A builder of assembly and dispensing machines needs an enclosed, motor-driven linear module to move parts and tools in a straight line. It lies flat inside machine guards and works two shifts a day among dust and adhesive drips, which must not reach its guides. The builder compares offers every five years. Its customers keep machines for ten, so any rolling parts should be standard sizes with several sources.

Fitters must be able to relubricate with the load in place, change a sensor without disturbing the moving parts, and shorten the travel from outside. If the drive fails at full speed, the loaded carriage must stop without metal striking metal.

The bed has fourteen M6 screws from below, at 100 mm pitch in two rows 68 mm apart, and two 5 mm dowels 500 mm apart on the centre line. The load plate has four M5 screws, 70 mm apart along and 102 mm across, and two 5 mm dowels midway, 102 mm apart. The cabinet holds a servo drive (200 V, 2.8 A continuous, 8.4 A peak) and a 24 V sensor cable with a five-pole M8 plug. It expects one home and two end signals; a broken end-signal lead must stop the axis.

The maker is a mid-sized shop that grinds, welds, turns, mills, cuts and bends sheet and moulds plastics, and buys castings, forgings, profiles, gears, circuit boards and coatings.

| Target | Value |
|---|---|
| Travel | 500 mm |
| Load | 50 kg |
| Speed | 500 mm/s |
| Continuous thrust | 678 N |
| Travel error in any 300 mm | 0.1 mm at most |
| Length × width × height, with motor plugs, without the machine's cables | 820 × 225 × 85 mm at most |
| Mass | 10 kg at most |
| Cost to make, with motor | 900 euros at most |
| Quantity | 400 a year |

# The design

**What the load asks of the motor**

678 N at 0.5 m/s is 339 W at the carriage. At an assumed 85% efficiency the motor must give 399 W, so I take a 400 W servo: 1.27 N m at 3,000 rpm, 3.8 N m peak. It suits the cabinet's drive.

**Turning rotation into 678 N within 820 mm**

| Choice | Option | Result |
|---|---|---|
| Drive | Toothed belt on a 24-tooth, 5 mm pitch pulley | 678 N × 19.1 mm = 13 N m, so it needs a 12:1 gearbox |
| | **Ball screw, 10 mm lead** | 500 mm/s at 3,000 rpm; 2π × 1.27 × 0.85 / 0.010 = 678 N |
| | Ball screw, 5 or 20 mm lead | 6,000 rpm, or only 339 N |
| Motor | In line | 700 + 30 shaft + 119 case = 849 mm, before any coupling |
| | Above or below the body | 60 + 51.5 = 111.5 mm high |
| | **Beside the body** | 740 mm long, 201 mm wide |
| Seal | Bellows folding to an eighth | 71 mm at each end of a 100 mm table, where 45 and 49 mm are free: about 789 mm long, with folds that hold adhesive drips |
| | **Steel strip over the slot** | adds no length |

The screw is 16 mm, rolled to grade C7. That grade allows about 0.05 mm in 300 mm, so a ground screw would spend money that the brief does not ask for. Its longest free length, from nut to bearing, is 578 mm. Taken as simply supported, with a 13.4 mm core, 80% of its critical speed is about 3,900 rpm.

Two 24-tooth pulleys and a 64-tooth belt put the motor (64 − 24) × 5 / 2 = 100 mm from the screw. The 15 mm between body and motor holds the 13.7 mm home sensor. Peak belt force is 3.8 / 0.0191 = 199 N; I allow 400 N for the tensioner.

A back-to-back pair of 7001 bearings takes the thrust, 2,030 N at peak; its rating is to be confirmed for the chosen make. A 6000 bearing floats at the far end, so the screw can lengthen.

**Guides and table**

Two 12 mm rails stand 68 mm apart with two long blocks each. Thrust at the load pads acts 37 mm above the screw: 678 × 37 / 49.4 = 508 N, shared by two blocks. With a quarter of a centred load, the worst block carries 254 + 125 = 379 N, and at peak thrust 760 + 125 = 885 N.

The table passes under the strip as a bridge. Its thinnest section, 56 × 4.5 mm, carries 250 N at a 16 mm lever: 4,000 / 189 = 21 MPa.

One rail lies against a shoulder; the other is set parallel by running the carriage. The nut floats 0.25 mm all round until it too has been run in and tightened. Neither needs a second precise sideways reference.

**Keeping the slot shut**

The strip is 81 mm wide over a 72 mm slot and lies on magnets. Two acetal ramps in the carriage lift it 6 mm, and felt pressers lay it down again. At 0.15 mm thick on a 55 mm radius it sees 190,000 × 0.15 / 110 = 259 MPa, against about 965 MPa yield for full-hard 301. It bends both ways at each pass, so its fatigue life must be tested before release.

**Running past the end**

Load, carriage and turning parts equal about 85 kg (estimate), or 10.6 J at full speed. The limit trips 1 mm past the stroke. Drive delay takes 0.5 mm (assumed) and peak braking 10.6 / 2,030 = 5.2 mm, so the axis stops at 6.7 mm. Buffers begin at 7 mm and catch a slower drive. With no braking I estimate 7.2 mm of squeeze at 3.6 kN, ending at 14.2 mm. Hard parts meet at 20 mm.

This sets the body: 500 stroke + 96 carriage + 14 overrun + 36 buffers + 48 housings = 694 mm.

**Materials and processes at 400 a year**

| Pieces | Material | Process |
|---|---|---|
| Base, side cover, port cover | aluminium 6063-T6 | extruded, sawn, machined, anodised |
| End plate, bearing housings, carriage, table | aluminium 6061-T6 | milled; end plate and table anodised |
| Motor plate, belt cover | aluminium 6061-T6 | milled, painted |
| Pulleys | aluminium 6061-T6 | toothed bar, turned |
| Pulley flanges | aluminium 5052-H32 | laser-cut |
| Retainer, spacers, locknut | steel C45 | turned |
| Tension bar | steel C45 | milled |
| Lock pad | brass C360 | turned |
| Sealing strip | stainless 301 | laser-cut flat |
| Strip clamps, sensor flag | stainless 304 | laser-cut; flag bent |
| Ramps, grease feeders | acetal | milled |
| Carriage cover | ABS | injection moulded |
| Pressers | felt | die-cut |
| Junction board | FR4 | circuit board |

The base weighs 1,444 mm² × 694 mm × 2.7 g/cm³ = 2.7 kg; in steel it would be 7.9 kg and break the mass limit. Extruding puts the sensor slots in for nothing. Both covers share one die. Only the carriage cover has a mould, spread over 2,000 pieces in five years.

Screw, nut, rails, blocks, bearings, belt, buffers, motor and sensors are bought.

**Grease and wires from outside**

With the carriage parked, two nipples stand behind rubber plugs in the port cover. One feeds the nut; the other feeds both rails through a forked channel.

No cable moves. The limit switches slide in a side slot, so travel is shortened by moving the far one, which keeps the greasing position in reach. They are normally closed. All three sensor leads run in the side slots to keyed plugs on a board in the belt box, which has the M8 inlet. The motor's two cables leave upward from its plugs.

**Building and servicing**

1. Fit the home sensor to the base, lay the rails and slide on the blocks.
2. Lower in the carriage with nut and screw.
3. Slide on both housings, pin them from above, and run the carriage before tightening the second rail and the nut.
4. Fit the buffers, side covers, end plate and motor plate.
5. Fit the limit switches, board, motor, pulleys and belt. The outer pulley flange comes off, so the belt slides straight on.
6. Fit the table, ramps and strip, clamping the strip at the motor end only.
7. Fit the carriage cover, run to the far end so that the pressers draw the strip smooth, then clamp that end.

A sensor is changed with the belt cover off and its lead's clips opened (the far limit slides out after the near one); belt and screw stay as they are, and the carriage is only run clear of the home sensor.

**Check against the brief**

- Travel: met, 500 mm.
- Load: to be tested. The block loads above are for a centred load; one that stands high or off centre adds to them. The permitted height and offset must be worked out from the blocks' ratings.
- Life, ten years at two shifts: not shown; to be worked out for guides, screw and bearings from their ratings and the buyer's duty.
- Speed: met, 3,000 rpm × 10 mm = 500 mm/s, at the motor's rated speed and under the screw's 3,900 rpm.
- Thrust: 678 N calculated, with no margin; to be tested. Losses above the assumed 15% would call for a larger motor and, if the buyer agrees, drive.
- Travel error: the screw allows about 0.05 mm; the whole axis is to be tested.
- Size: met, 740 × 201 × 74 mm over screw heads and plugs.
- Mass: 8.3 kg estimated; to be weighed.
- Cost: not costed; parts and hours must be summed against 900 euros. The rolled screw, shared die and single mould serve it.
- Quantity: the processes are chosen for 400 a year.
- Bed, load plate and cabinet connections: met, with M6 at 100 × 68 mm, M5 at 70 × 102 mm, dowels 500 and 102 mm apart, a 2.8 A motor and a five-pole M8 inlet.
- Dust and drips: to be tested, after a brush or felt closes the gap of about 2 mm under the carriage cover's lower edge.
- Stop after drive failure: clear by 5.8 mm on estimate; to be tested.
- Relubrication, sensor change, shorter travel, broken lead: met.
- Standard rolling parts: met for guides and bearings. Missed for the screw, which has machined ends and a special grease port; users should stock one. Before release, the screw's ends and the port in the nut's seating face must be put on one drawing, and several makers found who will supply a 16 × 10 screw and DIN 69051 nut to it.

Trade-offs:

- There is no brake, so the module must not stand upright.
- The only position feedback is in the motor, so belt and screw errors go unseen.
- The motor plugs stand 6 mm above the load pads. A load reaching more than 80 mm from the centre line on that side must be raised clear of the plugs and their cables. The buyer must be asked whether any does; if so, the pads must rise and the cables leave sideways.
- The carriage cover comes within 20 mm of the motor plate, which needs the machine's guard.

The model does not yet include the brush or felt under the carriage cover's edge, or the single drawing of the screw's ends and the nut's port.

design.py (build123d, millimetres) builds the pieces and their assembly, and ends with product, the parts list, where each made piece names the folder of its shop programs. Its other words: bodies: what moves as one, the first standing still; joins: how the copies of a body hold; joints: a tree, each at 0 in the pose drawn; couples: gears, screws, belts and cables; cables: drawn only; order: each copy with the way it comes from, and how far; show: about six seconds of the product at work; stands: false if it is held, hung or bolted down; mounted: what a wall, door or bench holds; bends: pressed aside as the other moves; carries: the load of its use; yearly: how many are made in a year; spec: the ratings, loads, sizes and flows of such a product; drives: what moves each axis; tools: tool points with their payload; unit: two parts of one bought reducer or screw. Part 1 of 3:

FILE: design.py
import math

from build123d import *

# An enclosed ball screw linear module. x runs from the motor plate to the far end; the motor lies on the -y side.

# Travel
STROKE, PARK_X = 500, 95
LEAD, AXIS_Z = 10, 31

# Threads and fits
PITCH = {2: 0.4, 3: 0.5, 4: 0.7, 5: 0.8, 6: 1}
CLEAR = {2: 2.4, 3: 3.4, 4: 4.5, 5: 5.5}
COUNTERBORE = {3: (6, 3.3), 4: (8, 4.3), 5: (9.5, 5.3)}
CAP_HEAD, KEY_AF = {3: 5.5, 4: 7, 5: 8.5}, {3: 2.5, 4: 3, 5: 4}  # ISO 4762
SUNK_HEAD = 2.24  # ISO 10642, times the thread's diameter
RUN_OUT = 2  # pitches of drilled hole under a blind thread
LEAD_IN, SLIP = 0.5, 0.04
PIN_D, PIN_TIGHT_D, PIN_L, PIN_DEEP, REAM_STOCK = 4, 3.98, 12, 6, 0.2  # ISO 2338
RUBBER_BITE = 0.15  # of plugs and grommets, a side

# Base and side covers
BODY_L, BODY_W, BODY_H, SEAM_Z, EDGE_R, DIE_R = 694, 110, 51.5, 33.3, 2, 0.4
SIDE = BODY_W / 2
LOW_SLOT_Z, LOW_SLOT = 8.5, (4.5, 2, 7.4, 6)  # mouth, lip, width, depth: for DIN 562 M4 nuts
SENSOR_SLOT_Z, SENSOR_SLOT = 26.5, (4, 1.5, 6, 4)  # for DIN 562 M3 nuts
MOUNT_D, MOUNT_THREAD, MOUNT_PITCH, MOUNT_PAIRS, MOUNT_DOWEL_PITCH = 6, 12, 100, 7, 500  # M6 threads and two 5 H7 holes underneath
LOW_FLUTE, HIGH_FLUTE = (14, 21, 2), (41.7, 46.4, 1.5)  # from, to, depth
WALL_Y, GUTTER_Z, FLOOR_Z = 49, 16, 6
LEDGE_IN, LEDGE_OUT, SEAT_Z, SHOULDER_Z, SHOULDER_PLAY = 25.5, 42.5, 20, 21.5, 0.5
BASE_END_HOLES = [(y, 8) for y in (-38, 38)]
COVER_WALL, LID_T, OPENING, TONGUE_T, TONGUE_H, TONGUE_PLAY = 3.5, 3, 72, 1.7, 2, 0.2
PORT_Y, PORT_Z, PORT_BOSS_D, PORT_SLIT, END_THREAD = 48.5, 45.5, 7.3, 1.6, 12
MAGNET_W, MAGNET_T, MAGNET_Y, MAGNET_PLAY = 3, 1.5, 38.7, 0.2
END_T, END_H, END_R = 6, 53, 4

# Guides: size 12 miniature rails with long blocks (MGN12H)
RAIL_L, RAIL_W, RAIL_H, RAIL_Y, RAIL_PITCH, RAIL_SCREWS, RAIL_SINK, RAIL_THREAD = 640, 12, 8, 34, 25, 26, 4.5, 8
RACE_Z, RACE_D = 5.8, 2.4
BLOCK_L, BLOCK_STEEL_L, BLOCK_W, BLOCK_H, BLOCK_UNDER, BLOCK_HOLES, BLOCK_THREAD = 45.4, 32.4, 27, 13, 3, 20, 3.5
BLOCK_GAP, OIL_HOLE_D, OIL_HOLE_Z = 4, 2, 10.6
BLOCK_X = (BLOCK_L + BLOCK_GAP) / 2
MID_X = PARK_X + STROKE / 2
RAIL_X = MID_X - RAIL_L / 2
RAIL_HOLES = [MID_X + (k - (RAIL_SCREWS - 1) / 2) * RAIL_PITCH for k in range(RAIL_SCREWS)]

# Ball screw 16 x 10 with a DIN 69051 nut
SCREW_D, BALL_D, GROOVE_DEEP, SCREW_L = 16, 3.4, 1.3, 725
JOURNAL_D, END_D, LOCK_PITCH, LOCK_THREAD_L = 12, 10, 1, 10
NUT_D, NUT_L, NUT_FLANGE_D, NUT_FLANGE_T, NUT_FLATS, NUT_PCD, NUT_THREAD = 28, 57, 48, 10, 40, 38, 12
THRUST_BEARING, SUPPORT_BEARING = (JOURNAL_D, 28, 8, 17.1), (END_D, 26, 8, 15.1)  # 7001 and 6000: bore, outside, width, inner ring
THRUST_X, SUPPORT_BEARING_X = 2, 679
CLIP_GROOVE_D, CLIP_GROOVE_W, CLIP_T, CLIP_D = 9.6, 1.1, 1, 13.2  # DIN 471
SPACER_D, SPACER_BORE, SPACER_L = 16.5, 12.1, 7
RETAINER_D, RETAINER_T, RETAINER_BORE, RETAINER_RELIEF, RETAINER_PCD, RETAINER_THREAD = 44, 3.5, 17.5, 23.5, 35, 8
RETAINER_GAP = 0.8  # under its flange: a matched pair may be 0.5 narrow, and its seat 0.1 deep
LOCKNUT_AF, LOCKNUT_T, LOCKNUT_FACE_D, LOCKNUT_BEVEL, PAD_D, PAD_L, LOCK_SCREW_L = 22, 7, 21, 30, 2.4, 2, 3
THRUST_END, LOCKNUT_RIM = THRUST_X + 2 * THRUST_BEARING[2], LOCKNUT_AF / 2 + 2

# Bearing housings and buffers
FIXED_L, SUPPORT_L, HOUSING_W, HOUSING_LOW, EAR_W, EAR_TOP, SHOULDER_BORE = 22, 26, 50, 12, 88, 46, 23.5
FOOT_PITCH, FOOT_Y, FOOT_THREAD, DRIFT_D, EAR_HOLE_Y, EAR_HOLE_Z, EAR_THREAD = 13, 30, 11, 4.5, 36.5, (26, 39.5), 12
NUT_ROOM = 10  # the support housing is set back for the nut's flange and screws
# Past each end of the stroke: the limit trips at 1, peak braking stops 50 kg from 500 mm/s by 7, and there the buffers begin.
# Unbraked (11 J) they give 7.2 at 3.6 kN; the drive's peak thrust squeezes them 5. Nothing hard meets before 20.
BUFFER_D, BUFFER_L, BUFFER_STUD = 14, 18, 8
HOUSING_X = (FIXED_L / 2, BODY_L - SUPPORT_L / 2)

# Carriage
CARRIAGE_L, BOSS_LOW, BOSS_EDGE, WING_W, WING_TOP, NECK_W, NECK_TOP, SCREW_WAY_D, BLOCK_SCREW_Z = 96, 12, 1, 95, 41, 70, 49, 20, 38
STRIKE_W, STRIKE_TOP = 87, 47  # the part of the wings whose ends meet the buffers
NUT_SEAT_D, NUT_SEAT_L = NUT_D + 0.5, 49  # the nut floats until it is tightened, with the carriage run up to the fixed bearing
WING_Z, BOSS_Y, BOSS_PLAY = SEAT_Z + BLOCK_H, RAIL_Y - BLOCK_W / 2, 0.3
TABLE_SCREW_X, TABLE_SCREW_Y, TABLE_PIN_X, RAMP_SCREW_X, RAMP_SCREW_Y, RAMP_SCREW_Z, RAMP_THREAD = 21, 28, 7, 38.5, 30, 52, 8.5

# Greasing: with the carriage parked, its two nipples stand behind plugs in the +y side cover
NIPPLE_D, NIPPLE_AF, NIPPLE_H, NIPPLE_L, NIPPLE_THREAD, NIPPLE_Z = 4, 6, 3, 4, 5.5, 37.5
GUIDE_NIPPLE_X, NUT_NIPPLE_X, GUN_HOLE_D, BUNG_HEAD = -8, 43, 6, (7.5, 0.8)
GREASE_D, GREASE_ANGLE, FEED_Y, CHANNEL_DEEP = 2, 22.5, 32.5, 1.5
O_RING, O_RING_SEAT = (3, 1.5), (6.3, 1.15)  # bore, cord; diameter, depth
FEEDER_W, FEEDER_H, FEEDER_BORE, FEEDER_SEAT, FEEDER_PEG = 16, 4.4, 1.5, (3.5, 6), (3.58, 3)

# Table, its cover and the flag
TABLE_L, TABLE_W, TABLE_TOP, PAD_IN, PAD_EDGE = 100, 109.5, 68, 47, 0.5
LOAD_X, LOAD_Y, DOWEL_D, DOWEL_DEEP = 35, 51, 5, 8  # four M5 threads and two 5 H7 holes
TABLE_LOW, BRIDGE_L, BRIDGE_TOP, BAR_IN, BRIDGE_R = 52.5, 56, 57, 42, 5.5
HOOD_L, HOOD_W, HOOD_LOW, HOOD_TOP, HOOD_SCREW_X, HOOD_SCREW_Z = 150, 112.4, 53.5, 66, 20, 60
HOOD_T, HOOD_PLAY, WINDOW_PLAY, WINDOW_R, DRAFT, HOOD_IN_R = 2, 0.2, 0.3, 0.6, 0.5, 1
RIB_T, RIB_H, RIB_R, FELT_X, FELT_T, FELT_W, FELT_BITE = 1.2, 5, 0.6, 67, 5, 80, 1.5
CEILING = HOOD_TOP - HOOD_T
FLAG_L, BLADE_L, FLAG_TOP, FLAG_LOW, FLAG_STEP_Z, BLADE_Y = 60, 50, 64, 54, 55.3, 63.8
FLAG_T, FLAG_R, RELIEF_W = 1, 1, 1
BLADE_LOW = 38

# Sealing strip
STRIP_W, CLAMP_W, CLAMP_T, CLAMP_HOLE_Y = 81, 10, 1.5, 19
STRIP_T, STRIP_CLEAR, WAVE_R, WAVE_ANGLE, CLAMP_THREAD = 0.15, 0.5, 55, 15, 8
CLAMP_HEAD, CLAMP_SINK = 5, 5.2  # the screws lie flush, so that the carriage cover passes over them
STRIP_SET_D, STRIP_SET_ROOM = 6, 1  # the far holes, and room before the end plate, let the strip be drawn smooth before it is clamped
STRIP_END = BODY_L - STRIP_SET_ROOM
LIFT = BRIDGE_TOP + STRIP_CLEAR - BODY_H
WAVE_SLOPE = (LIFT - (2 * WAVE_R + STRIP_T) * (1 - math.cos(math.radians(WAVE_ANGLE)))) / math.sin(math.radians(WAVE_ANGLE))
WAVE_RUN = (2 * WAVE_R + STRIP_T) * math.sin(math.radians(WAVE_ANGLE)) + WAVE_SLOPE * math.cos(math.radians(WAVE_ANGLE))

# Belt box
PLATE_T, PLATE_FAR, BOX_H, BOX_DEEP, BOX_EAR_T, BOX_SCREW_Z, BOX_SLOT_L, NOTCH_W, JACK_X = 11, -139.4, 62, 40, 1.5, (6, 56), 2.5, 7, -4
BOX_WALL, BOX_FLOOR, BOX_IN_R, BOX_PLAY, BOX_THREAD = 2.5, 2, 8.5, 0.05, 5.3
ADJUST, POCKET_DEEP, POCKET_PLAY, M5_NUT_AF, M5_NUT_T = 1, 5, 0.3, 8, 4.7  # the motor stops short of the home sensor
BAR_W, BAR_R, LUG_W, LUG_IN, LUG_OUT, LUG_H, LUG_R, LUG_FLOOR = 9, 4, 9, 25.5, 33, 9.6, 2.6, 1

# Belt stage: HTD 5M, 1:1
BELT_PITCH, BELT_TEETH, BELT_W, BELT_BACK, PULLEY_TEETH = 5, 64, 15, 1.7, 24
PITCH_LINE, GAP_R, GAP_DEEP, TIP_R, BELT_TOOTH_R = 0.57, 1.6, 2.16, 0.45, 1.45
PULLEY_X, PULLEY_L, TEETH_L, SPIGOT_D, FLANGE_D, FLANGE_T, FLANGE_BORE = -33, 20, 17, 21, 44, 1, 21.3
FLANGE_PCD, FLANGE_ANGLE = 27, 37.5
PULLEY_EDGE, BELT_LEAD_IN = 0.3, 1
KEY_L, SET_SCREW_L, KEYS = 16, 6, {10: (3, 1.8, 1.4), 14: (5, 3, 2.3)}  # DIN 6885: width, depth in the shaft, depth in the hub
PULLEY_R = PULLEY_TEETH * BELT_PITCH / (2 * math.pi) - PITCH_LINE
MOTOR_Y = -(BELT_TEETH - PULLEY_TEETH) * BELT_PITCH / 2

# Servo motor, 60 mm frame
FRAME, MOTOR_L, CAP_X, MOTOR_FLANGE_T, MOTOR_FLANGE_R, RELIEF, RELIEF_R = 60, 119.3, 116.5, 7, 5, 20, 4
MOTOR_SEAMS = [(8.2, 0.4), (91, 0.4), (95.4, 1.4)]  # place, width
SEAM_DEEP, CAP_D, CAP_FLAT_D, CAP_SCREW, CAP_NOTCH, PRY_NOTCH = 0.5, 56, 36, (16.5, 26.5, 5, 2), (98, 5, 6.5, 6), (2.5, 3.5, 6, 1.5)
NOTCH_Y, TIE_BOLT = 17, (5.5, 3.5)  # a tie bolt's head lies in each of the cap's notches
TOWER_W, TOWER_X, TOWER_PEAK_X, TOWER_BACK_H, TOWER_ANGLE, TOWER_FOOT = 22.5, 97.5, 113.7, 4.6, 22, 1
PILOT_D, PILOT_L, MOTOR_PCD, SHAFT_D, SHAFT_L, SHAFT_IN = 50, 3, 70, 14, 30, 100
POWER_X, POWER_L, POWER_W, POWER_TOP_W, POWER_H, POWER_WAIST, POWER_SLOPE, POWER_SCREW = 62.5, 33, 36, 30, 12.5, 5.5, 8, (12, 14, 6.3)
OUTLET_D, OUTLET_RUN, OUTLET_Z, OUTLET_TOP = 7, 10, 4.5, 13
ENCODER_L, ENCODER_W, ENCODER_T, ENCODER_UP, ENCODER_SCREW_Y, ENCODER_STUB, ENCODER_HEAD = 13, 20, 3, 7.5, 7.7, (3.5, 1.8), 3.8
POWER_SOCKET, ENCODER_SOCKET, PLUG_THREAD = (16, 14, 4), (8, 9, 2), 6
BOLT = MOTOR_PCD / 2 * math.sin(math.radians(45))

# Sensors
FORK_T, FORK_W, FORK_GAP = 6.4, 13.7, 6
FORK_TOP, FORK_H, FORK_DEEP = 43.7, 22.2, 9
FORK_EAR_L, FORK_EAR_T, FORK_HOLES, SLOT_NUT = 26, 2.5, 19, (5.5, 1.8)
LIMIT_L, LIMIT_SPOT, LIMIT_SCREW_X, LIMIT_SCREW_L, LIMIT_PLAY = 24, 18, 5, 3, 0.2  # flush in the +y sensor slot
TRIP_D, TRIP_L, TRIP_DEEP, TRIP_Z, TRIP_GLUE = 6, 8, 5, 37, 0.1  # the magnet on the carriage
TRIP_REACH, LIMIT_PAST = 11.5, 1  # it gives 13 mT at a switch, and the 3 mT that open it this far to each side
LIMITS = [PARK_X - BLOCK_X + past - LIMIT_SPOT for past in (-LIMIT_PAST - TRIP_REACH, STROKE + LIMIT_PAST + TRIP_REACH)]

# Sensor wiring: the leads run in the side slots to a junction board in the belt box
LEAD_D, LEAD_BEND, LEAD_Y, LEAD_RUN_Z = 2.5, 8, 50.4, 6
LEAD_NOTCHES, LEAD_NOTCH_Y = ((SENSOR_SLOT_Z, 7), (11, 4)), 48.5  # height and width, in the motor plate's edge
LEAD_HOLE_Y, LEAD_HOLE_Z, LEAD_HOLE_D = -61.5, 7.5, 9.5  # the home sensor's plug passes this hole
GROMMET_D, GROMMET_GRIP, GROMMET_MOUTH = 11.5, 6, 7.5
LEAD_CLIP, LEAD_CLIP_Y, SLOT_CLIP_L, SLOT_CLIP_BARB, SLOT_CLIP_X, HOME_CLIP_X = (10, 6, 3.5), (-35, 0), 12, 0.5, (100, 300, 500), 45
BOARD_L, BOARD_W, BOARD_T, BOARD_R, BOARD_Y, BOARD_HOLE_D, BOARD_THREAD, BOARD_SPACER = 53, 22, 1.6, 2, 35.5, 3.2, 7.5, (6, 4)
BOARD_HOLES, HEADERS = [(-22, 6.5), (22, -6.5)], [(u, -2.5) for u in (-22, -13.5, -5)]  # home, far limit, near limit
HEADER, HEADER_WALL, HEADER_FLOOR, PLUG_TOP, PLUG_GRIP = (4.5, 7.9, 6), 0.5, 1.5, 8, 0.06  # JST PH, held by friction
SOCKET_AT, SOCKET_BODY, SOCKET_AXIS, SOCKET_D, SOCKET_L, SOCKET_HOLE_D = (11, 4.7), 10, 6, 8, 7, 11  # M8, IEC 61076-2-104
BOARD_X = -PLATE_T - BOARD_SPACER[1]

UP, DOWN = (Align.CENTER, Align.CENTER, Align.MIN), (Align.CENTER, Align.CENTER, Align.MAX)
AHEAD, CORNER = (Align.MIN, Align.CENTER, Align.MIN), (Align.MIN, Align.MIN)


def both(value):
    return (-value, value)


def grid(us, vs):
    return [(u, v) for u in us for v in vs]


def ring(diameter, angles, centre=(0, 0)):
    return [(centre[0] + diameter / 2 * math.cos(math.radians(a)), centre[1] + diameter / 2 * math.sin(math.radians(a))) for a in angles]


# Hole patterns
DIAGONALS = (45, 135, 225, 315)
MOUNT_HOLES = grid([MID_X + (k - (MOUNT_PAIRS - 1) / 2) * MOUNT_PITCH for k in range(MOUNT_PAIRS)], both(RAIL_Y))
MOUNT_DOWELS = [(MID_X + x, 0) for x in both(MOUNT_DOWEL_PITCH / 2)]
FOOT_HOLES, FOOT_PINS = grid(both(FOOT_PITCH / 2), both(FOOT_Y)), grid([0], both(FOOT_Y))
EAR_HOLES, BUFFER_HOLES = grid(both(EAR_HOLE_Y), EAR_HOLE_Z), grid(both(EAR_HOLE_Y), EAR_HOLE_Z[1:])
PORTS = grid(both(PORT_Y), [PORT_Z])
RETAINER_HOLES, NUT_HOLES = ring(RETAINER_PCD, DIAGONALS, (0, AXIS_Z)), ring(NUT_PCD, DIAGONALS, (0, AXIS_Z))
BLOCKS = grid(both(BLOCK_X), both(RAIL_Y))
BLOCK_SCREWS = [(x + u, y + v) for x, y in BLOCKS for u, v in grid(both(BLOCK_HOLES / 2), both(BLOCK_HOLES / 2))]
TABLE_SCREWS, TABLE_PINS = grid(both(TABLE_SCREW_X), both(TABLE_SCREW_Y)), grid([TABLE_PIN_X], both(TABLE_SCREW_Y))
RAMP_SCREWS = grid(both(RAMP_SCREW_X), both(RAMP_SCREW_Y))
LOAD_HOLES, DOWEL_HOLES = grid(both(LOAD_X), both(LOAD_Y)), grid([0], both(LOAD_Y))
HOOD_SCREWS, BOX_SCREWS = grid(both(HOOD_SCREW_X), [HOOD_SCREW_Z]), grid([-PLATE_T / 2], BOX_SCREW_Z)
CLAMP_SCREWS = grid((CLAMP_W / 2, BODY_L - CLAMP_W / 2), both(CLAMP_HOLE_Y))
MOTOR_SCREWS = ring(MOTOR_PCD, DIAGONALS, (MOTOR_Y, AXIS_Z))
MOTOR_NUTS = [(y, z) for y, z in MOTOR_SCREWS if y > MOTOR_Y]
FLANGE_HOLES = ring(FLANGE_PCD, [FLANGE_ANGLE + a for a in (0, 120, 240)])
NIPPLES, TRIP = grid((GUIDE_NIPPLE_X, NUT_NIPPLE_X), [NIPPLE_Z]), [(-BLOCK_X, TRIP_Z)]
GUN_HOLES = [(PARK_X + x, z) for x, z in NIPPLES]
NUT_PORT, FEEDERS = ring(NUT_PCD, [GREASE_ANGLE], (0, AXIS_Z)), grid([0], both(RAIL_Y))
FEEDS = [(GUIDE_NIPPLE_X, FEED_Y), *grid([0], both(FEED_Y))]
CHANNELS = [(FEEDS[0], (GUIDE_NIPPLE_X, 0)), ((GUIDE_NIPPLE_X, 0), (0, 0)), (FEEDS[1], FEEDS[2])]
BOARD_SCREWS, LEAD_HOLE = [(BOARD_Y + v, AXIS_Z + u) for u, v in BOARD_HOLES], [(LEAD_HOLE_Y, LEAD_HOLE_Z)]
SOCKET_HOLE = [(BOARD_X - BOARD_T - SOCKET_AXIS, AXIS_Z + SOCKET_AT[0])]
FORK_SCREWS = [(PARK_X + x, SENSOR_SLOT_Z) for x in both(FORK_HOLES / 2)]


def on_top(points, z, way=1):
    """Places (x, y) on a level face that looks up (1) or down (-1)."""
    return [Plane((x, y, z), x_dir=(1, 0, 0), z_dir=(0, 0, way)).location for x, y in points]


def on_end(points, x, way):
    """Places (y, z) on a face that looks along x. A part's own x then points up."""
    return [Plane((x, y, z), x_dir=(0, 0, 1), z_dir=(way, 0, 0)).location for y, z in points]


def on_side(points, y, way):
    """Places (x, z) on a face that looks along y."""
    return [Plane((x, y, z), x_dir=(1, 0, 0), z_dir=(0, way, 0)).location for x, z in points]


def hole(places, d, depth, lead_in=0):
    with Locations(*places):
        Cylinder(d / 2, depth, align=DOWN, mode=Mode.SUBTRACT)
        if lead_in:
            Cone(d / 2, d / 2 + lead_in, lead_in, align=DOWN, mode=Mode.SUBTRACT)


def tapped(places, size, depth):
    """A blind thread with its drilled run-out."""
    hole(places, size, depth)
    hole(places, size - PITCH[size], depth + RUN_OUT * PITCH[size])


def reamed(places, d, depth):
    """A blind H7 hole with its pilot."""
    hole(places, d, depth, LEAD_IN)
    hole(places, round(d, 1) - REAM_STOCK, depth + 1)


def counterbored(places, size, depth, sunk=None):
    hole(places, CLEAR[size], depth)
    hole(places, COUNTERBORE[size][0], sunk or COUNTERBORE[size][1])


def countersunk(places, size, depth):
    hole(places, CLEAR[size], depth, (SUNK_HEAD * size - CLEAR[size]) / 2)


def outline(corners, plane=Plane.XY):
    """A sketch through corners (u, v) or (u, v, radius), counter-clockwise."""
    with BuildSketch(plane) as sketch:
        Polygon(*[c[:2] for c in corners], align=None)
        for radius in sorted({c[2] for c in corners if len(c) > 2 and c[2]}):
            spots = [c[:2] for c in corners if c[2:] == (radius,)]
            fillet([v for v in sketch.vertices() if any(math.dist((v.X, v.Y), s) < 1e-6 for s in spots)], radius)
    return sketch.sketch


def mirrored(half):
    return half + [(-c[0], *c[1:]) for c in reversed(half)]


def t_slot(middle, mouth, lip, width, depth):
    """Corners (along the face, into it) of a T-slot."""
    flank = [(mouth / 2, 0), (mouth / 2, lip), (width / 2, lip), (width / 2, depth)]
    return [(middle - u, v) for u, v in flank] + [(middle + u, v) for u, v in reversed(flank)]


def flute(start, end, depth):
    return [(start, 0), (start, depth), (end, depth), (end, 0)]


# ---------------------------------------------------------------- the body

def base_section():
    side = t_slot(LOW_SLOT_Z, *LOW_SLOT) + flute(*LOW_FLUTE) + t_slot(SENSOR_SLOT_Z, *SENSOR_SLOT)
    tongue = SIDE - COVER_WALL
    rebate = flute(tongue + TONGUE_T + TONGUE_PLAY, tongue - TONGUE_PLAY, TONGUE_H + TONGUE_PLAY)
    half = [(SIDE, 0), *[(SIDE - into, z) for z, into in side], (SIDE, SEAM_Z),
            *[(y, SEAM_Z - into) for y, into in rebate], (WALL_Y, SEAM_Z), (WALL_Y, GUTTER_Z), (LEDGE_OUT, GUTTER_Z),
            (LEDGE_OUT, SHOULDER_Z), (LEDGE_IN, SHOULDER_Z), (LEDGE_IN, FLOOR_Z)]
    return mirrored([(y, z, DIE_R) for y, z in half])


def make_base():
    shoulder = RAIL_Y + RAIL_W / 2
    with BuildPart() as base:
        extrude(outline(base_section(), Plane.YZ), BODY_L)
        # The rail seats: the +y rail is the master and lies against its shoulder.
        with BuildSketch(Plane.XY.offset(SEAT_Z)):
            with Locations((0, -shoulder - SHOULDER_PLAY)):
                Rectangle(BODY_L, 2 * shoulder + SHOULDER_PLAY, align=CORNER)
            for x, length in zip(HOUSING_X, (FIXED_L, SUPPORT_L)):
                with Locations((x, 0)):
                    Rectangle(length + 2, 2 * LEDGE_OUT)
        extrude(amount=SHOULDER_Z - SEAT_Z, mode=Mode.SUBTRACT)
        tapped(on_top(grid(RAIL_HOLES, both(RAIL_Y)), SEAT_Z), 3, RAIL_THREAD)
        for middle in HOUSING_X:
            tapped(on_top([(middle + x, y) for x, y in FOOT_HOLES], SEAT_Z), 5, FOOT_THREAD)
            reamed(on_top([(middle + x, y) for x, y in FOOT_PINS], SEAT_Z), PIN_TIGHT_D, PIN_DEEP)
        tapped(on_end(BASE_END_HOLES, BODY_L, 1), 4, END_THREAD)
        # The machine's screws come from below; its two dowels stand on the centre line.
        tapped(on_top(MOUNT_HOLES, 0, -1), MOUNT_D, MOUNT_THREAD)
        hole(on_top(MOUNT_DOWELS, 0, -1), DOWEL_D, FLOOR_Z, LEAD_IN)
    return base.part


def side_cover_section():
    inside, lid, foot = SIDE - COVER_WALL, BODY_H - LID_T, SEAM_Z - TONGUE_H
    boss_y, boss_z = PORT_Y - PORT_BOSS_D / 2, PORT_Z - PORT_BOSS_D / 2
    magnet = flute(MAGNET_Y + (MAGNET_W + MAGNET_PLAY) / 2, MAGNET_Y - (MAGNET_W + MAGNET_PLAY) / 2, MAGNET_T)
    corners = [(inside, foot, DIE_R), (inside + TONGUE_T, foot, DIE_R), (inside + TONGUE_T, SEAM_Z, DIE_R), (SIDE, SEAM_Z, DIE_R),
               *[(SIDE - into, z, DIE_R) for z, into in flute(*HIGH_FLUTE)], (SIDE, BODY_H, EDGE_R),
               *[(y, BODY_H - into, DIE_R) for y, into in magnet], (OPENING / 2, BODY_H, DIE_R), (OPENING / 2, lid, DIE_R),
               (boss_y, lid, 1), (boss_y, boss_z, EDGE_R), (inside, boss_z, DIE_R)]
    with BuildSketch() as section:
        add(outline(corners))
        with Locations((PORT_Y, PORT_Z)):
            Circle((4 - PITCH[4]) / 2, mode=Mode.SUBTRACT)
            Rectangle(PORT_SLIT, PORT_BOSS_D, align=(Align.CENTER, Align.MAX), mode=Mode.SUBTRACT)
    return section.sketch


def make_side_cover():
    with BuildPart() as cover:
        extrude(Plane.YZ * side_cover_section(), BODY_L)
        hole(on_end([(PORT_Y, PORT_Z)], 0, -1) + on_end([(PORT_Y, PORT_Z)], BODY_L, 1), 4, END_THREAD)
    return cover.part


def make_port_cover():
    """The +y side cover, with two holes for a grease gun's pointed nozzle."""
    with BuildPart() as cover:
        add(make_side_cover())
        hole(on_side(GUN_HOLES, SIDE, 1), GUN_HOLE_D, COVER_WALL)
    return cover.part


def make_port_plug():
    """Drawn free: it is squeezed in its hole."""
    with BuildPart() as plug:
        Cylinder(GUN_HOLE_D / 2 + RUBBER_BITE, COVER_WALL - 0.5, align=DOWN)
        chamfer(plug.edges().group_by(Axis.Z)[0], LEAD_IN)
        Cylinder(BUNG_HEAD[0] / 2, BUNG_HEAD[1], align=UP)
    return plug.part


END_PLATE = mirrored([(SIDE, 0, 0), (SIDE, END_H, END_R)])


def make_end_plate():
    with BuildPart() as plate:
        extrude(outline(END_PLATE, Plane.YZ), END_T)
        countersunk(on_end(PORTS + BASE_END_HOLES, END_T, 1), 4, END_T)
    return plate.part


def make_magnet():
    with BuildPart() as magnet:
        Box(BODY_L, MAGNET_W, MAGNET_T, align=AHEAD)
        chamfer(magnet.edges().filter_by(Axis.X).group_by(Axis.Z)[0], 0.3)
    return magnet.part


def make_strip():
    """Full-hard, and so magnetic. Flat as it is cut; the carriage springs it into a wave that travels with it."""
    start = PARK_X - BRIDGE_L / 2 - WAVE_RUN
    tangent = math.tan(math.radians(WAVE_ANGLE / 2))
    foot, crest = start + (WAVE_R + STRIP_T) * tangent, PARK_X - BRIDGE_L / 2 - WAVE_R * tangent
    under = [(foot, 0, WAVE_R + STRIP_T), (crest, LIFT, WAVE_R)]
    over = [(foot - STRIP_T * tangent, STRIP_T, WAVE_R), (crest - STRIP_T * tangent, LIFT + STRIP_T, WAVE_R + STRIP_T)]
    under, over = [rise + [(2 * PARK_X - x, z, r) for x, z, r in reversed(rise)] for rise in (under, over)]
    with BuildPart() as strip:
        extrude(outline([(0, 0), *under, (STRIP_END, 0), (STRIP_END, STRIP_T), *reversed(over), (0, STRIP_T)], Plane.XZ), STRIP_W / 2, both=True)
        hole(on_top(CLAMP_SCREWS[:2], STRIP_T), CLEAR[3], STRIP_T)
        hole(on_top(CLAMP_SCREWS[2:], STRIP_T), STRIP_SET_D, STRIP_T)
    return strip.part


CLAMP = [(-CLAMP_W / 2, -STRIP_W / 2, 0), (CLAMP_W / 2, -STRIP_W / 2, EDGE_R), (CLAMP_W / 2, STRIP_W / 2, EDGE_R), (-CLAMP_W / 2, STRIP_W / 2, 0)]
CLAMP_HOLES = grid([0], both(CLAMP_HOLE_Y))


def make_strip_clamp():
    with BuildPart() as clamp:
        extrude(outline(CLAMP), CLAMP_T)
        hole(on_top(CLAMP_HOLES, CLAMP_T), CLEAR[3], CLAMP_T, (CLAMP_SINK - CLEAR[3]) / 2)
    return clamp.part


# ---------------------------------------------------------------- the screw and its bearings

def housing(length, clamp_x):
    """What both bearing housings share: a block with two ears that stand on the rail seats, and the strip clamp's threads.
    The pins are driven in from above once the housing is in place."""
    section = mirrored([(HOUSING_W / 2, HOUSING_LOW), (HOUSING_W / 2, SEAT_Z), (EAR_W / 2, SEAT_Z),
                        (EAR_W / 2, EAR_TOP), (HOUSING_W / 2, EAR_TOP), (HOUSING_W / 2, BODY_H)])
    extrude(outline(section, Plane.YZ), length / 2, both=True)
    hole(on_top(FOOT_HOLES, EAR_TOP), CLEAR[5], EAR_TOP - SEAT_Z)
    hole(on_top(FOOT_PINS, SEAT_Z, -1), PIN_D, PIN_DEEP + 1, LEAD_IN)
    hole(on_top(FOOT_PINS, EAR_TOP), DRIFT_D, EAR_TOP - SEAT_Z - PIN_DEEP - 1)
    tapped(on_top(grid([clamp_x], both(CLAMP_HOLE_Y)), BODY_H), 3, CLAMP_THREAD)


def make_fixed_housing():
    face = -FIXED_L / 2
    with BuildPart() as fixed:
        housing(FIXED_L, face + CLAMP_W / 2)
        hole(on_end([(0, AXIS_Z)], face, -1), THRUST_BEARING[1], THRUST_END, LEAD_IN)
        hole(on_end([(0, AXIS_Z)], face, -1), SHOULDER_BORE, FIXED_L)
        tapped(on_end(RETAINER_HOLES, face, -1), 3, RETAINER_THREAD)
        hole(on_end(BUFFER_HOLES, face, -1), 5, FIXED_L)
        tapped(on_end([p for p in EAR_HOLES if p not in BUFFER_HOLES], face, -1), 5, EAR_THREAD)
    return fixed.part


def make_support_housing():
    face = -SUPPORT_L / 2
    with BuildPart() as support:
        housing(SUPPORT_L, -face - CLAMP_W / 2)
        with Locations((face, 0, HOUSING_LOW)):
            Box(NUT_ROOM, HOUSING_W, BODY_H, align=AHEAD, mode=Mode.SUBTRACT)
        hole(on_end([(0, AXIS_Z)], face + NUT_ROOM, -1), SUPPORT_BEARING[1], SUPPORT_L, LEAD_IN)
        tapped(on_end(BUFFER_HOLES, face, -1), 5, EAR_THREAD)
    return support.part


RETAINER_L = RETAINER_T + RETAINER_GAP + THRUST_X


def make_retainer():
    """Its spigot clamps the outer rings, and its rim is the motor plate's pilot."""
    with BuildPart() as retainer:
        Cylinder((RETAINER_D - SLIP) / 2, RETAINER_T, align=UP)
        Cylinder((THRUST_BEARING[1] - SLIP) / 2, RETAINER_L, align=UP)
        rims = retainer.edges().filter_by(GeomType.CIRCLE).group_by(Axis.Z)
        chamfer(rims[0] + rims[-1], 0.3)
        hole(on_top([(0, 0)], RETAINER_L), RETAINER_BORE, RETAINER_L)
        hole(on_top([(0, 0)], RETAINER_L), RETAINER_RELIEF, THRUST_X)
        countersunk(on_top(ring(RETAINER_PCD, DIAGONALS), 0, -1), 3, RETAINER_T)
    return retainer.part


def make_spacer():
    with BuildPart() as spacer:
        Cylinder(SPACER_D / 2, SPACER_L, align=UP)
        hole(on_top([(0, 0)], SPACER_L), SPACER_BORE, SPACER_L)
        chamfer(spacer.edges().filter_by(GeomType.CIRCLE), 0.3)
    return spacer.part


def lock_screw_place(radius):
    return on_side([(0, LOCKNUT_T / 2)], radius, 1)[0]


def make_locknut():
    bevel = (LOCKNUT_RIM - LOCKNUT_FACE_D / 2) * math.tan(math.radians(LOCKNUT_BEVEL))
    with BuildPart() as nut:
        with BuildSketch():
            RegularPolygon(LOCKNUT_AF / 2, 6, major_radius=False)
        extrude(amount=LOCKNUT_T)
        turned = [(JOURNAL_D / 2, 0), (LOCKNUT_FACE_D / 2, 0), (LOCKNUT_RIM, bevel), (LOCKNUT_RIM, LOCKNUT_T - bevel),
                  (LOCKNUT_FACE_D / 2, LOCKNUT_T), (JOURNAL_D / 2, LOCKNUT_T)]
        revolve(outline(turned, Plane.XZ), Axis.Z, mode=Mode.INTERSECT)
        hole([lock_screw_place(LOCKNUT_AF / 2)], 3, LOCKNUT_AF / 2)
    return nut.part


def make_lock_pad():
    """Brass, between the locknut's set screw and the thread."""
    with BuildPart() as pad:
        Cylinder(PAD_D / 2, PAD_L, align=UP)
    return pad.part


def keyseat(shaft_d, z):
    """Cuts the seat of a DIN 6885 key on the +x side of a shaft along z."""
    width, deep, _ = KEYS[shaft_d]
    with BuildSketch(Plane.YZ.offset(shaft_d / 2 - deep)) as seat:
        with Locations((0, z)):
            SlotOverall(KEY_L, width, rotation=90)
    extrude(seat.sketch, deep, mode=Mode.SUBTRACT)


def make_ball_screw():
    """Along z, with z = 0 at the motor end of the body."""
    shoulder, groove = PULLEY_X + PULLEY_L, SUPPORT_BEARING_X + SUPPORT_BEARING[2]
    start, track_r = THRUST_END + SPACER_L, SCREW_D / 2 - GROOVE_DEEP + BALL_D / 2
    with BuildPart() as turn:
        with BuildLine():
            Helix(LEAD, LEAD, track_r)
        with BuildSketch(Plane.XZ):
            with Locations((track_r, 0)):
                Circle(BALL_D / 2)
        sweep(is_frenet=True)
    with BuildPart() as track:
        with Locations((0, 0, start)):
            Cylinder(SCREW_D / 2, SUPPORT_BEARING_X - start, rotation=(0, 0, 90), align=UP)
        with Locations(*[(0, 0, z) for z in range(start - LEAD // 2, SUPPORT_BEARING_X + LEAD // 2, LEAD)]):
            add(turn.part, mode=Mode.SUBTRACT)
    with BuildPart() as screw:
        with BuildSketch(Plane.XZ):
            for d, z0, z1 in ((END_D, PULLEY_X, groove), (JOURNAL_D, shoulder, start),
                              (CLIP_GROOVE_D, groove, groove + CLIP_GROOVE_W), (END_D, groove + CLIP_GROOVE_W, PULLEY_X + SCREW_L)):
                with Locations((0, z0)):
                    Rectangle(d / 2, z1 - z0, align=CORNER)
        revolve(axis=Axis.Z)
        rims = screw.edges().filter_by(GeomType.CIRCLE).group_by(Axis.Z)
        chamfer(rims[0] + rims[-1] + rims[1].sort_by(SortBy.RADIUS)[-1:], LEAD_IN)
        keyseat(END_D, PULLEY_X + PULLEY_L / 2)
        add(track.part)
    return screw.part


def make_ball_nut():
    """The flange's seating face is z = 0, and has the grease port; the body points to -z."""
    with BuildPart() as nut:
        Cylinder(NUT_FLANGE_D / 2, NUT_FLANGE_T, align=UP)
        Box(NUT_FLATS, NUT_FLANGE_D, NUT_FLANGE_T, align=UP, mode=Mode.INTERSECT)
        Cylinder((NUT_D - SLIP) / 2, NUT_L - NUT_FLANGE_T, align=DOWN)
        chamfer(nut.edges().group_by(Axis.Z)[0], 1)
        hole(on_top([(0, 0)], NUT_FLANGE_T), SCREW_D + 0.1, NUT_L)
        hole(on_top(ring(NUT_PCD, (*DIAGONALS, 90, 270)), NUT_FLANGE_T), CLEAR[5], NUT_FLANGE_T)
        (x, y), = ring(NUT_PCD, [GREASE_ANGLE - 90])
        hole(on_top([(x, y)], 0, -1), GREASE_D, (NUT_FLANGE_T + GREASE_D) / 2 + 0.5)
        hole([Plane((x, y, NUT_FLANGE_T / 2), z_dir=(x, y, 0)).location], GREASE_D - 0.5, NUT_PCD / 2)
    return nut.part


def make_grease_nipple():
    """The funnel type of DIN 3405; its ball check is left undrawn."""
    with BuildPart() as nipple:
        with BuildSketch():
            RegularPolygon(NIPPLE_AF / 2, 6, major_radius=False)
        extrude(amount=NIPPLE_H)
        Cylinder(NIPPLE_D / 2, NIPPLE_L, align=DOWN)
        hole(on_top([(0, 0)], NIPPLE_H), 1.5, NIPPLE_H + NIPPLE_L, 1.5)
    return nipple.part


def make_o_ring():
    with BuildPart() as seal:
        Torus(sum(O_RING) / 2, O_RING[1] / 2)
    return seal.part


def make_inner_ring(bearing):
    bore, _, width, inner = bearing
    with BuildPart() as race:
        Cylinder(inner / 2, width, align=UP)
        hole(on_top([(0, 0)], width), bore, width)
    return race.part


def make_outer_ring(bearing):
    _, outside, width, inner = bearing
    with BuildPart() as race:
        Cylinder(outside / 2, width, align=UP)
        chamfer(race.edges().filter_by(GeomType.CIRCLE), 0.3)
        hole(on_top([(0, 0)], width), inner + 0.6, width)
    return race.part


def make_circlip():
    with BuildPart() as clip:
        with BuildSketch():
            Circle(CLIP_D / 2)
            with Locations(*grid([CLIP_D / 2], both(2.2))):
                Circle(1.6)
                Circle(0.6, mode=Mode.SUBTRACT)
            Circle(CLIP_GROOVE_D / 2, mode=Mode.SUBTRACT)
            Rectangle(CLIP_D, 1.4, align=(Align.MIN, Align.CENTER), mode=Mode.SUBTRACT)
        extrude(amount=CLIP_T)
    return clip.part


def make_buffer():
    with BuildPart() as buffer:
        Cylinder(BUFFER_D / 2, BUFFER_L, align=UP)
        fillet(buffer.edges().group_by(Axis.Z)[-1], 2)
        Cylinder(2.5, BUFFER_STUD, align=DOWN)
    return buffer.part


# ---------------------------------------------------------------- guides and carriage

def rail_section(play=0):
    with BuildSketch(Plane.YZ) as section:
        Rectangle(RAIL_W + 2 * play, RAIL_H + play, align=(Align.CENTER, Align.MIN))
        with Locations(*grid(both(RAIL_W / 2), [RACE_Z])):
            Circle(RACE_D / 2 - play, mode=Mode.SUBTRACT)
    return section.sketch


def make_rail():
    with BuildPart() as rail:
        extrude(rail_section(), RAIL_L)
        counterbored(on_top([(x - RAIL_X, 0) for x in RAIL_HOLES], RAIL_H), 3, RAIL_H, RAIL_SINK)
    return rail.part


def make_guide_block():
    """A steel body between two end caps, each with its oil hole; z = 0 is the rail's seat."""
    with BuildPart() as block:
        with Locations((0, 0, BLOCK_UNDER)):
            Box(BLOCK_STEEL_L, BLOCK_W, BLOCK_H - BLOCK_UNDER, align=UP)
            Box(BLOCK_L, BLOCK_W - 0.6, BLOCK_H - BLOCK_UNDER - 0.3, align=UP)
        extrude(rail_section(SLIP), BLOCK_L, both=True, mode=Mode.SUBTRACT)
        hole(on_top(grid(both(BLOCK_HOLES / 2), both(BLOCK_HOLES / 2)), BLOCK_H), 3, BLOCK_THREAD + 0.5)
        for way in both(1):
            hole(on_end([(0, OIL_HOLE_Z)], way * BLOCK_L / 2, way), OIL_HOLE_D, (BLOCK_L - BLOCK_STEEL_L) / 2)
    return block.part


def make_grease_feeder():
    """Between the two blocks of a rail: they are pushed against it, which places them and lays their oil holes on its cross hole."""
    with BuildPart() as feeder:
        Cylinder(FEEDER_PEG[0] / 2, FEEDER_PEG[1], align=UP)
        chamfer(feeder.edges().group_by(Axis.Z)[-1], 0.3)
        Box(BLOCK_GAP, FEEDER_W, FEEDER_H, align=DOWN)
        hole(on_top([(0, 0)], FEEDER_PEG[1]), FEEDER_BORE, FEEDER_PEG[1] + BLOCK_H - OIL_HOLE_Z)
        hole(on_end([(0, OIL_HOLE_Z - BLOCK_H)], BLOCK_GAP / 2, 1), OIL_HOLE_D, BLOCK_GAP)
    return feeder.part


# From each nipple's seat to just past the hole that it feeds
NIPPLE_WAYS = [round(WING_W / 2 - y + GREASE_D / 2) for y in (FEED_Y, NUT_PORT[0][0])]
FEED_DEEP, NUT_PORT_DEEP = NECK_TOP - NIPPLE_Z + GREASE_D / 2, CARRIAGE_L / 2 - NUT_NIPPLE_X


def make_carriage():
    """The nut holder: its wings lie on the blocks, and its neck rises through the body's opening."""
    upper = [(WING_W / 2, WING_Z), (WING_W / 2, WING_TOP), (STRIKE_W / 2, WING_TOP), (STRIKE_W / 2, STRIKE_TOP), (NECK_W / 2, STRIKE_TOP), (NECK_W / 2, NECK_TOP)]
    section = [(BOSS_Y, BOSS_LOW), (BOSS_Y, WING_Z), *mirrored(upper), (BOSS_PLAY - BOSS_Y, WING_Z), (BOSS_PLAY - BOSS_Y, BOSS_LOW)]
    with BuildPart() as carriage:
        extrude(outline(section, Plane.YZ), CARRIAGE_L / 2, both=True)
        chamfer(carriage.edges().filter_by(Axis.X).group_by(Axis.Z)[0], BOSS_EDGE)
        hole(on_end([(0, AXIS_Z)], CARRIAGE_L / 2, 1), NUT_SEAT_D, NUT_SEAT_L, LEAD_IN)
        hole(on_end([(0, AXIS_Z)], CARRIAGE_L / 2, 1), SCREW_WAY_D, CARRIAGE_L)
        tapped(on_end(NUT_HOLES, CARRIAGE_L / 2, 1), 5, NUT_THREAD)
        counterbored(on_top(BLOCK_SCREWS, NECK_TOP), 3, NECK_TOP - WING_Z, NECK_TOP - BLOCK_SCREW_Z)
        hole(on_top(TABLE_SCREWS, NECK_TOP), 5, NECK_TOP - WING_Z)
        reamed(on_top(TABLE_PINS, NECK_TOP), PIN_TIGHT_D, PIN_DEEP)
        tapped(on_top(RAMP_SCREWS, NECK_TOP), 3, RAMP_THREAD)
        hole(on_side(TRIP, WING_W / 2, 1), TRIP_D + TRIP_GLUE, TRIP_DEEP)
        for place, depth in zip(on_side(NIPPLES, WING_W / 2, 1), NIPPLE_WAYS):
            hole([place], NIPPLE_D, NIPPLE_THREAD)
            hole([place], NIPPLE_D - PITCH[NIPPLE_D], depth)
        # One nipple feeds the nut through the end face.
        hole(on_end(NUT_PORT, CARRIAGE_L / 2, 1), *O_RING_SEAT)
        hole(on_end(NUT_PORT, CARRIAGE_L / 2, 1), GREASE_D, NUT_PORT_DEEP)
        # The other feeds a channel under the table, which forks in the middle, so that both rails get the same.
        hole(on_top(FEEDS, NECK_TOP), GREASE_D, FEED_DEEP)
        with BuildSketch(Plane.XY.offset(NECK_TOP)):
            for start, end in CHANNELS:
                SlotCenterPoint((Vector(start) + Vector(end)) / 2, end, GREASE_D)
        extrude(amount=-CHANNEL_DEEP, mode=Mode.SUBTRACT)
        reamed(on_top(FEEDERS, WING_Z, -1), *FEEDER_SEAT)
    return carriage.part


TABLE_PLAN = mirrored([(TABLE_L / 2, -TABLE_W / 2, 0), (TABLE_L / 2, -BAR_IN, 0), (BRIDGE_L / 2, -BAR_IN, BRIDGE_R),
                       (BRIDGE_L / 2, BAR_IN, BRIDGE_R), (TABLE_L / 2, BAR_IN, 0), (TABLE_L / 2, TABLE_W / 2, 0)])


def make_table():
    """A bridge under the strip joins the two load pads."""
    section = mirrored([(NECK_W / 2, NECK_TOP), (NECK_W / 2, TABLE_LOW), (TABLE_W / 2, TABLE_LOW), (TABLE_W / 2, TABLE_TOP),
                        (PAD_IN, TABLE_TOP), (PAD_IN, CEILING), (BAR_IN, CEILING), (BAR_IN, BRIDGE_TOP)])
    with BuildPart() as table:
        extrude(outline(section, Plane.YZ), TABLE_L / 2, both=True)
        chamfer(table.edges().filter_by(Axis.X).group_by(Axis.Z)[-1], PAD_EDGE)
        extrude(outline(TABLE_PLAN), TABLE_TOP, mode=Mode.INTERSECT)
        hole(on_top(LOAD_HOLES, TABLE_TOP), 5, TABLE_TOP - TABLE_LOW)
        reamed(on_top(DOWEL_HOLES, TABLE_TOP), DOWEL_D, DOWEL_DEEP)
        counterbored(on_top(TABLE_SCREWS, BRIDGE_TOP), 5, BRIDGE_TOP - NECK_TOP)
        hole(on_top(TABLE_PINS, NECK_TOP, -1), PIN_D, BRIDGE_TOP - NECK_TOP, LEAD_IN)
        for way in both(1):
            hole(on_side(HOOD_SCREWS, way * TABLE_W / 2, way), 3, TABLE_W / 2 - BAR_IN)
    return table.part


RAMP_L, RAMP_H = (CARRIAGE_L - BRIDGE_L) / 2, BRIDGE_TOP + STRIP_CLEAR - NECK_TOP
RAMP_HOLES = grid([RAMP_SCREW_X - BRIDGE_L / 2], both(RAMP_SCREW_Y))


def make_ramp():
    """The strip rides on the two ramps alone, and spans the table's bridge between their crests."""
    knee = WAVE_R * math.tan(math.radians(WAVE_ANGLE / 2))
    nose = RAMP_H - (RAMP_L - knee) * math.tan(math.radians(WAVE_ANGLE))
    with BuildPart() as ramp:
        with BuildSketch(Plane.XZ):
            with BuildLine():
                arc = CenterArc((0, RAMP_H - WAVE_R), WAVE_R, 90 - WAVE_ANGLE, WAVE_ANGLE)
                Polyline(arc @ 1, (0, 0), (RAMP_L, 0), (RAMP_L, nose), arc @ 0)
            make_face()
        extrude(amount=NECK_W / 2, both=True)
        counterbored(on_top(RAMP_HOLES, RAMP_H), 3, RAMP_H, RAMP_H + NECK_TOP - RAMP_SCREW_Z)
    return ramp.part


def hood_outside():
    with BuildPart() as outside:
        with BuildSketch():
            Rectangle(HOOD_L, HOOD_W)
        extrude(amount=HOOD_TOP - HOOD_LOW, taper=DRAFT)
        fillet(outside.edges().filter_by(lambda e: e.center().Z > 1), EDGE_R)
    return outside.part

def hood_room():
    """The room under the carriage cover: square where the table's sides pass, with a rib on each side of a presser."""
    high = CEILING - HOOD_LOW
    lean = high * math.tan(math.radians(DRAFT))
    width = TABLE_W + HOOD_PLAY + 2 * lean
    with BuildPart() as room:
        with BuildSketch():
            Rectangle(HOOD_L - 2 * HOOD_T + 2 * lean, width)
        extrude(amount=high, taper=DRAFT)
        fillet(room.edges().filter_by(lambda e: e.center().Z > 1), HOOD_IN_R)
        with BuildSketch():
            Rectangle(TABLE_L + 2 * WINDOW_PLAY + 2 * lean, width)
        extrude(amount=high, taper=DRAFT)
        with BuildSketch(Plane.XY.offset(high)):
            with Locations(*[(x + beside, 0) for x, beside in grid(both(FELT_X), both((FELT_T + RIB_T) / 2))]):
                Rectangle(RIB_T, FELT_W)
        extrude(amount=-RIB_H, taper=DRAFT, mode=Mode.SUBTRACT)
        ceiling = room.faces().sort_by(Axis.Z)[-1]
        fillet([edge for root in ceiling.inner_wires() for edge in root.edges()], RIB_R)
    return room.part


def hood_moulding():
    with BuildPart() as hood:
        add(hood_outside())
        add(hood_room(), mode=Mode.SUBTRACT)
        with BuildSketch(Plane.XY.offset(CEILING - HOOD_LOW)):
            with Locations(*grid([0], both(HOOD_W / 2))):
                RectangleRounded(TABLE_L + 2 * WINDOW_PLAY, HOOD_W - 2 * (PAD_IN - WINDOW_PLAY), WINDOW_R)
        extrude(amount=HOOD_T, mode=Mode.SUBTRACT)
    return hood.part


def make_carriage_cover():
    with BuildPart() as hood:
        add(hood_moulding())
        for way in both(1):
            hole(on_side([(x, z - HOOD_LOW) for x, z in HOOD_SCREWS], way * HOOD_W / 2, way), CLEAR[3], HOOD_T)
    return hood.part


FELT_H = CEILING - BODY_H - STRIP_T + FELT_BITE


def make_presser():
    """Felt on edge, drawn free: squeezed by a tenth, it lays the strip back on its magnets and wipes it."""
    with BuildPart() as presser:
        Box(FELT_H, FELT_W, FELT_T, align=AHEAD)
    return presser.part


FLAG_REACH = BLADE_Y - HOOD_W / 2
RELIEF_Z = FLAG_STEP_Z + FLAG_R + FLAG_T


def make_flag():
    """y = 0 is the face that lies on the carriage cover."""
    under = FLAG_STEP_Z - FLAG_T
    section = [(0, FLAG_TOP), (-FLAG_T, FLAG_TOP), (-FLAG_T, FLAG_STEP_Z, FLAG_R), (-FLAG_REACH, FLAG_STEP_Z, FLAG_R + FLAG_T),
               (-FLAG_REACH, BLADE_LOW), (FLAG_T - FLAG_REACH, BLADE_LOW), (FLAG_T - FLAG_REACH, under, FLAG_R), (0, under, FLAG_R + FLAG_T)]
    with BuildPart() as flag:
        extrude(outline(section, Plane.YZ), BLADE_L / 2, both=True)
        with BuildSketch(Plane.XZ):
            with Locations((0, FLAG_LOW)):
                Rectangle(FLAG_L, FLAG_TOP - FLAG_LOW, align=(Align.CENTER, Align.MIN))
            with Locations((0, RELIEF_Z)):  # bend reliefs
                Rectangle(BLADE_L + 2 * RELIEF_W, FLAG_TOP, align=(Align.CENTER, Align.MAX), mode=Mode.SUBTRACT)
        extrude(amount=FLAG_T)
        hole(on_side(HOOD_SCREWS, 0, 1), CLEAR[3], FLAG_T)
    return flag.part


# ---------------------------------------------------------------- the belt box

MOTOR_PLATE = [(PLATE_FAR, 0, EDGE_R), (SIDE, 0, EDGE_R), (SIDE, BOX_H, EDGE_R), (PLATE_FAR, BOX_H, EDGE_R)]
BAR_L = 2 * BOLT + BAR_W
BAR_POCKET = (BAR_W + 2 * ADJUST + POCKET_PLAY, BAR_L + POCKET_PLAY, BAR_R)
LUG_POCKET = (LUG_OUT - BOLT + 2 * ADJUST + 2 * LUG_R, LUG_W + 2 * LUG_R, LUG_R)
LUG_POCKET_Y = MOTOR_Y - LUG_OUT - ADJUST + LUG_POCKET[0] / 2
NUT_POCKET = (M5_NUT_AF + 2 * ADJUST + 2.5, M5_NUT_AF + POCKET_PLAY, LUG_R)
NOTCHES = [((SIDE, z), 2 * (SIDE - LEAD_NOTCH_Y), width, 1.6) for z, width in LEAD_NOTCHES]


def make_motor_plate():
    """The motor slides in slots to tension the belt; its nuts and the tension bar lie in pockets on the belt side."""
    belt_side = Plane.YZ.offset(-PLATE_T)
    with BuildPart() as plate:
        extrude(outline(MOTOR_PLATE, belt_side), PLATE_T)
        hole(on_end([(0, AXIS_Z)], 0, 1), RETAINER_D, PLATE_T, LEAD_IN)
        counterbored(on_end(EAR_HOLES, -PLATE_T, -1), 5, PLATE_T)
        counterbored(on_end(PORTS, -PLATE_T, -1), 4, PLATE_T)
        with BuildSketch(belt_side):
            with Locations((MOTOR_Y, AXIS_Z)):
                SlotCenterToCenter(2 * ADJUST, PILOT_D)
            with Locations(*MOTOR_SCREWS):
                SlotCenterToCenter(2 * ADJUST, CLEAR[5])
            # The limits' leads are laid into these notches, and the switches slide out through the upper one.
            for centre, *size in NOTCHES:
                with Locations(centre):
                    RectangleRounded(*size)
        extrude(amount=PLATE_T, mode=Mode.SUBTRACT)
        hole(on_end(LEAD_HOLE, -PLATE_T, -1), LEAD_HOLE_D, PLATE_T)
        tapped(on_end(BOARD_SCREWS, -PLATE_T, -1), 3, BOARD_THREAD)
        with BuildSketch(belt_side):
            with Locations((MOTOR_Y - BOLT, AXIS_Z)):
                RectangleRounded(*BAR_POCKET)
            with Locations(*MOTOR_NUTS):
                RectangleRounded(*NUT_POCKET)
        extrude(amount=POCKET_DEEP, mode=Mode.SUBTRACT)
        with BuildSketch(belt_side):
            with Locations((LUG_POCKET_Y, AXIS_Z)):
                RectangleRounded(*LUG_POCKET)
        extrude(amount=PLATE_T - LUG_FLOOR, mode=Mode.SUBTRACT)
        hole(on_side([(JACK_X, AXIS_Z)], PLATE_FAR, -1), CLEAR[3], MOTOR_Y - LUG_OUT - PLATE_FAR)
        tapped(on_side(BOX_SCREWS, PLATE_FAR, -1) + on_side(BOX_SCREWS, SIDE, 1), 3, BOX_THREAD)
    return plate.part


TENSION_BAR = [(BAR_W / 2, -BAR_L / 2, BAR_R), (BAR_W / 2, BAR_L / 2, BAR_R), (-BAR_W / 2, BAR_L / 2, BAR_R),
               (-BAR_W / 2, LUG_W / 2, LUG_R), (BOLT - LUG_OUT, LUG_W / 2, 0.5), (BOLT - LUG_OUT, -LUG_W / 2, 0.5),
               (-BAR_W / 2, -LUG_W / 2, LUG_R), (-BAR_W / 2, -BAR_L / 2, BAR_R)]
BAR_HOLES = grid([0], both(BOLT))


def make_tension_bar():
    """The nut of the motor's two outer screws; the jack screw pulls on its lug."""
    with BuildPart() as bar:
        extrude(outline(TENSION_BAR, Plane.YZ), LUG_H)
        with BuildSketch(Plane.YZ.offset(POCKET_DEEP)):
            Rectangle(BAR_L, BAR_L)
            with Locations((BOLT - LUG_IN, 0)):
                Rectangle(BAR_L, LUG_W, align=(Align.MAX, Align.CENTER), mode=Mode.SUBTRACT)
        extrude(amount=LUG_H, mode=Mode.SUBTRACT)
        hole(on_end(BAR_HOLES, POCKET_DEEP, 1), 5, POCKET_DEEP)
        hole(on_side([(PLATE_T + JACK_X, 0)], BOLT - LUG_OUT, -1), 3, LUG_OUT - LUG_IN)
    return bar.part


BOX_NEAR, BOX_FAR = SIDE + BOX_PLAY + BOX_EAR_T, PLATE_FAR - BOX_PLAY - BOX_EAR_T
BOX_Y, BOX_W = (BOX_NEAR + BOX_FAR) / 2, BOX_NEAR - BOX_FAR
BOX_ROOM = (BOX_W - 2 * (BOX_EAR_T + BOX_WALL), BOX_H - 2 * BOX_WALL, BOX_IN_R)


def make_belt_cover():
    with BuildPart() as cover:
        with Locations((-BOX_DEEP, BOX_Y, 0)):
            Box(BOX_DEEP, BOX_W, BOX_H, align=AHEAD)
        fillet(cover.edges().filter_by(lambda e: e.center().X < -1), EDGE_R)
        with Locations((-PLATE_T, BOX_Y, 0)):
            Box(PLATE_T, BOX_W - 2 * BOX_EAR_T, BOX_H, align=AHEAD, mode=Mode.SUBTRACT)
        with BuildSketch(Plane.YZ.offset(BOX_FLOOR - BOX_DEEP)):
            with Locations((BOX_Y, BOX_H / 2)):
                RectangleRounded(*BOX_ROOM)
        extrude(amount=BOX_DEEP, mode=Mode.SUBTRACT)
        with BuildSketch(Plane.XZ):
            with Locations(*[(x + BOX_SLOT_L / 2, z) for x, z in BOX_SCREWS]):
                SlotCenterToCenter(BOX_SLOT_L, CLEAR[3])
            with Locations((0, AXIS_Z)):
                SlotCenterToCenter(-2 * JACK_X, NOTCH_W)
        extrude(amount=BOX_W, both=True, mode=Mode.SUBTRACT)
        hole(on_side(SOCKET_HOLE, BOX_NEAR, 1), SOCKET_HOLE_D, BOX_EAR_T + BOX_WALL)  # the sensor cable's plug goes in here
    return cover.part


def pulley_section():
    with BuildSketch() as section:
        Circle(PULLEY_R)
        with PolarLocations(PULLEY_R - GAP_DEEP + GAP_R, PULLEY_TEETH):
            Circle(GAP_R, mode=Mode.SUBTRACT)
        fillet(section.vertices().filter_by(lambda v: abs(Vector(v).length - PULLEY_R) < 1e-4), TIP_R)
    return section.sketch


SPIGOT_L = (PULLEY_L - TEETH_L) / 2


def pulley_bore(bore):
    """Cuts a pulley's bore along z, its keyway toward +x and the threads of its set screws."""
    width, _, deep = KEYS[bore]
    hole(on_top([(0, 0)], PULLEY_L), bore, PULLEY_L, PULLEY_EDGE)
    Box(bore / 2 + deep, width, PULLEY_L, align=AHEAD, mode=Mode.SUBTRACT)
    hole(set_screw_places(PULLEY_R, PULLEY_R, bore), 4, PULLEY_R)


def set_screw_places(over_key, beside_key, bore):
    """One set screw bears on the key, the other on the shaft, on the side away from the belt's runs."""
    way = 1 if bore == SHAFT_D else -1
    return on_end([(0, PULLEY_L / 2)], over_key, 1) + on_side([(0, PULLEY_L / 2)], way * beside_key, way)


def pulley_teeth(start, length):
    """Adds the teeth, chamfered at the end where the belt slides on."""
    turned = [(0, start), (PULLEY_R - BELT_LEAD_IN, start), (PULLEY_R + 1, start + BELT_LEAD_IN + 1), (PULLEY_R + 1, start + length), (0, start + length)]
    extrude(Plane.XY.offset(start) * pulley_section(), length)
    revolve(outline(turned, Plane.XZ), Axis.Z, mode=Mode.INTERSECT)


def make_screw_pulley():
    with BuildPart() as wheel:
        pulley_teeth(0, PULLEY_L)
        pulley_bore(END_D)
    return wheel.part


def make_motor_pulley():
    """Its two flanges guide the belt. They are screwed on: with the outer one off, the belt slides straight onto both pulleys."""
    with BuildPart() as wheel:
        pulley_teeth(SPIGOT_L, TEETH_L)
        Cylinder(SPIGOT_D / 2, PULLEY_L, align=UP)
        pulley_bore(SHAFT_D)
        hole(on_top(FLANGE_HOLES, SPIGOT_L, -1), 3, TEETH_L)
    return wheel.part
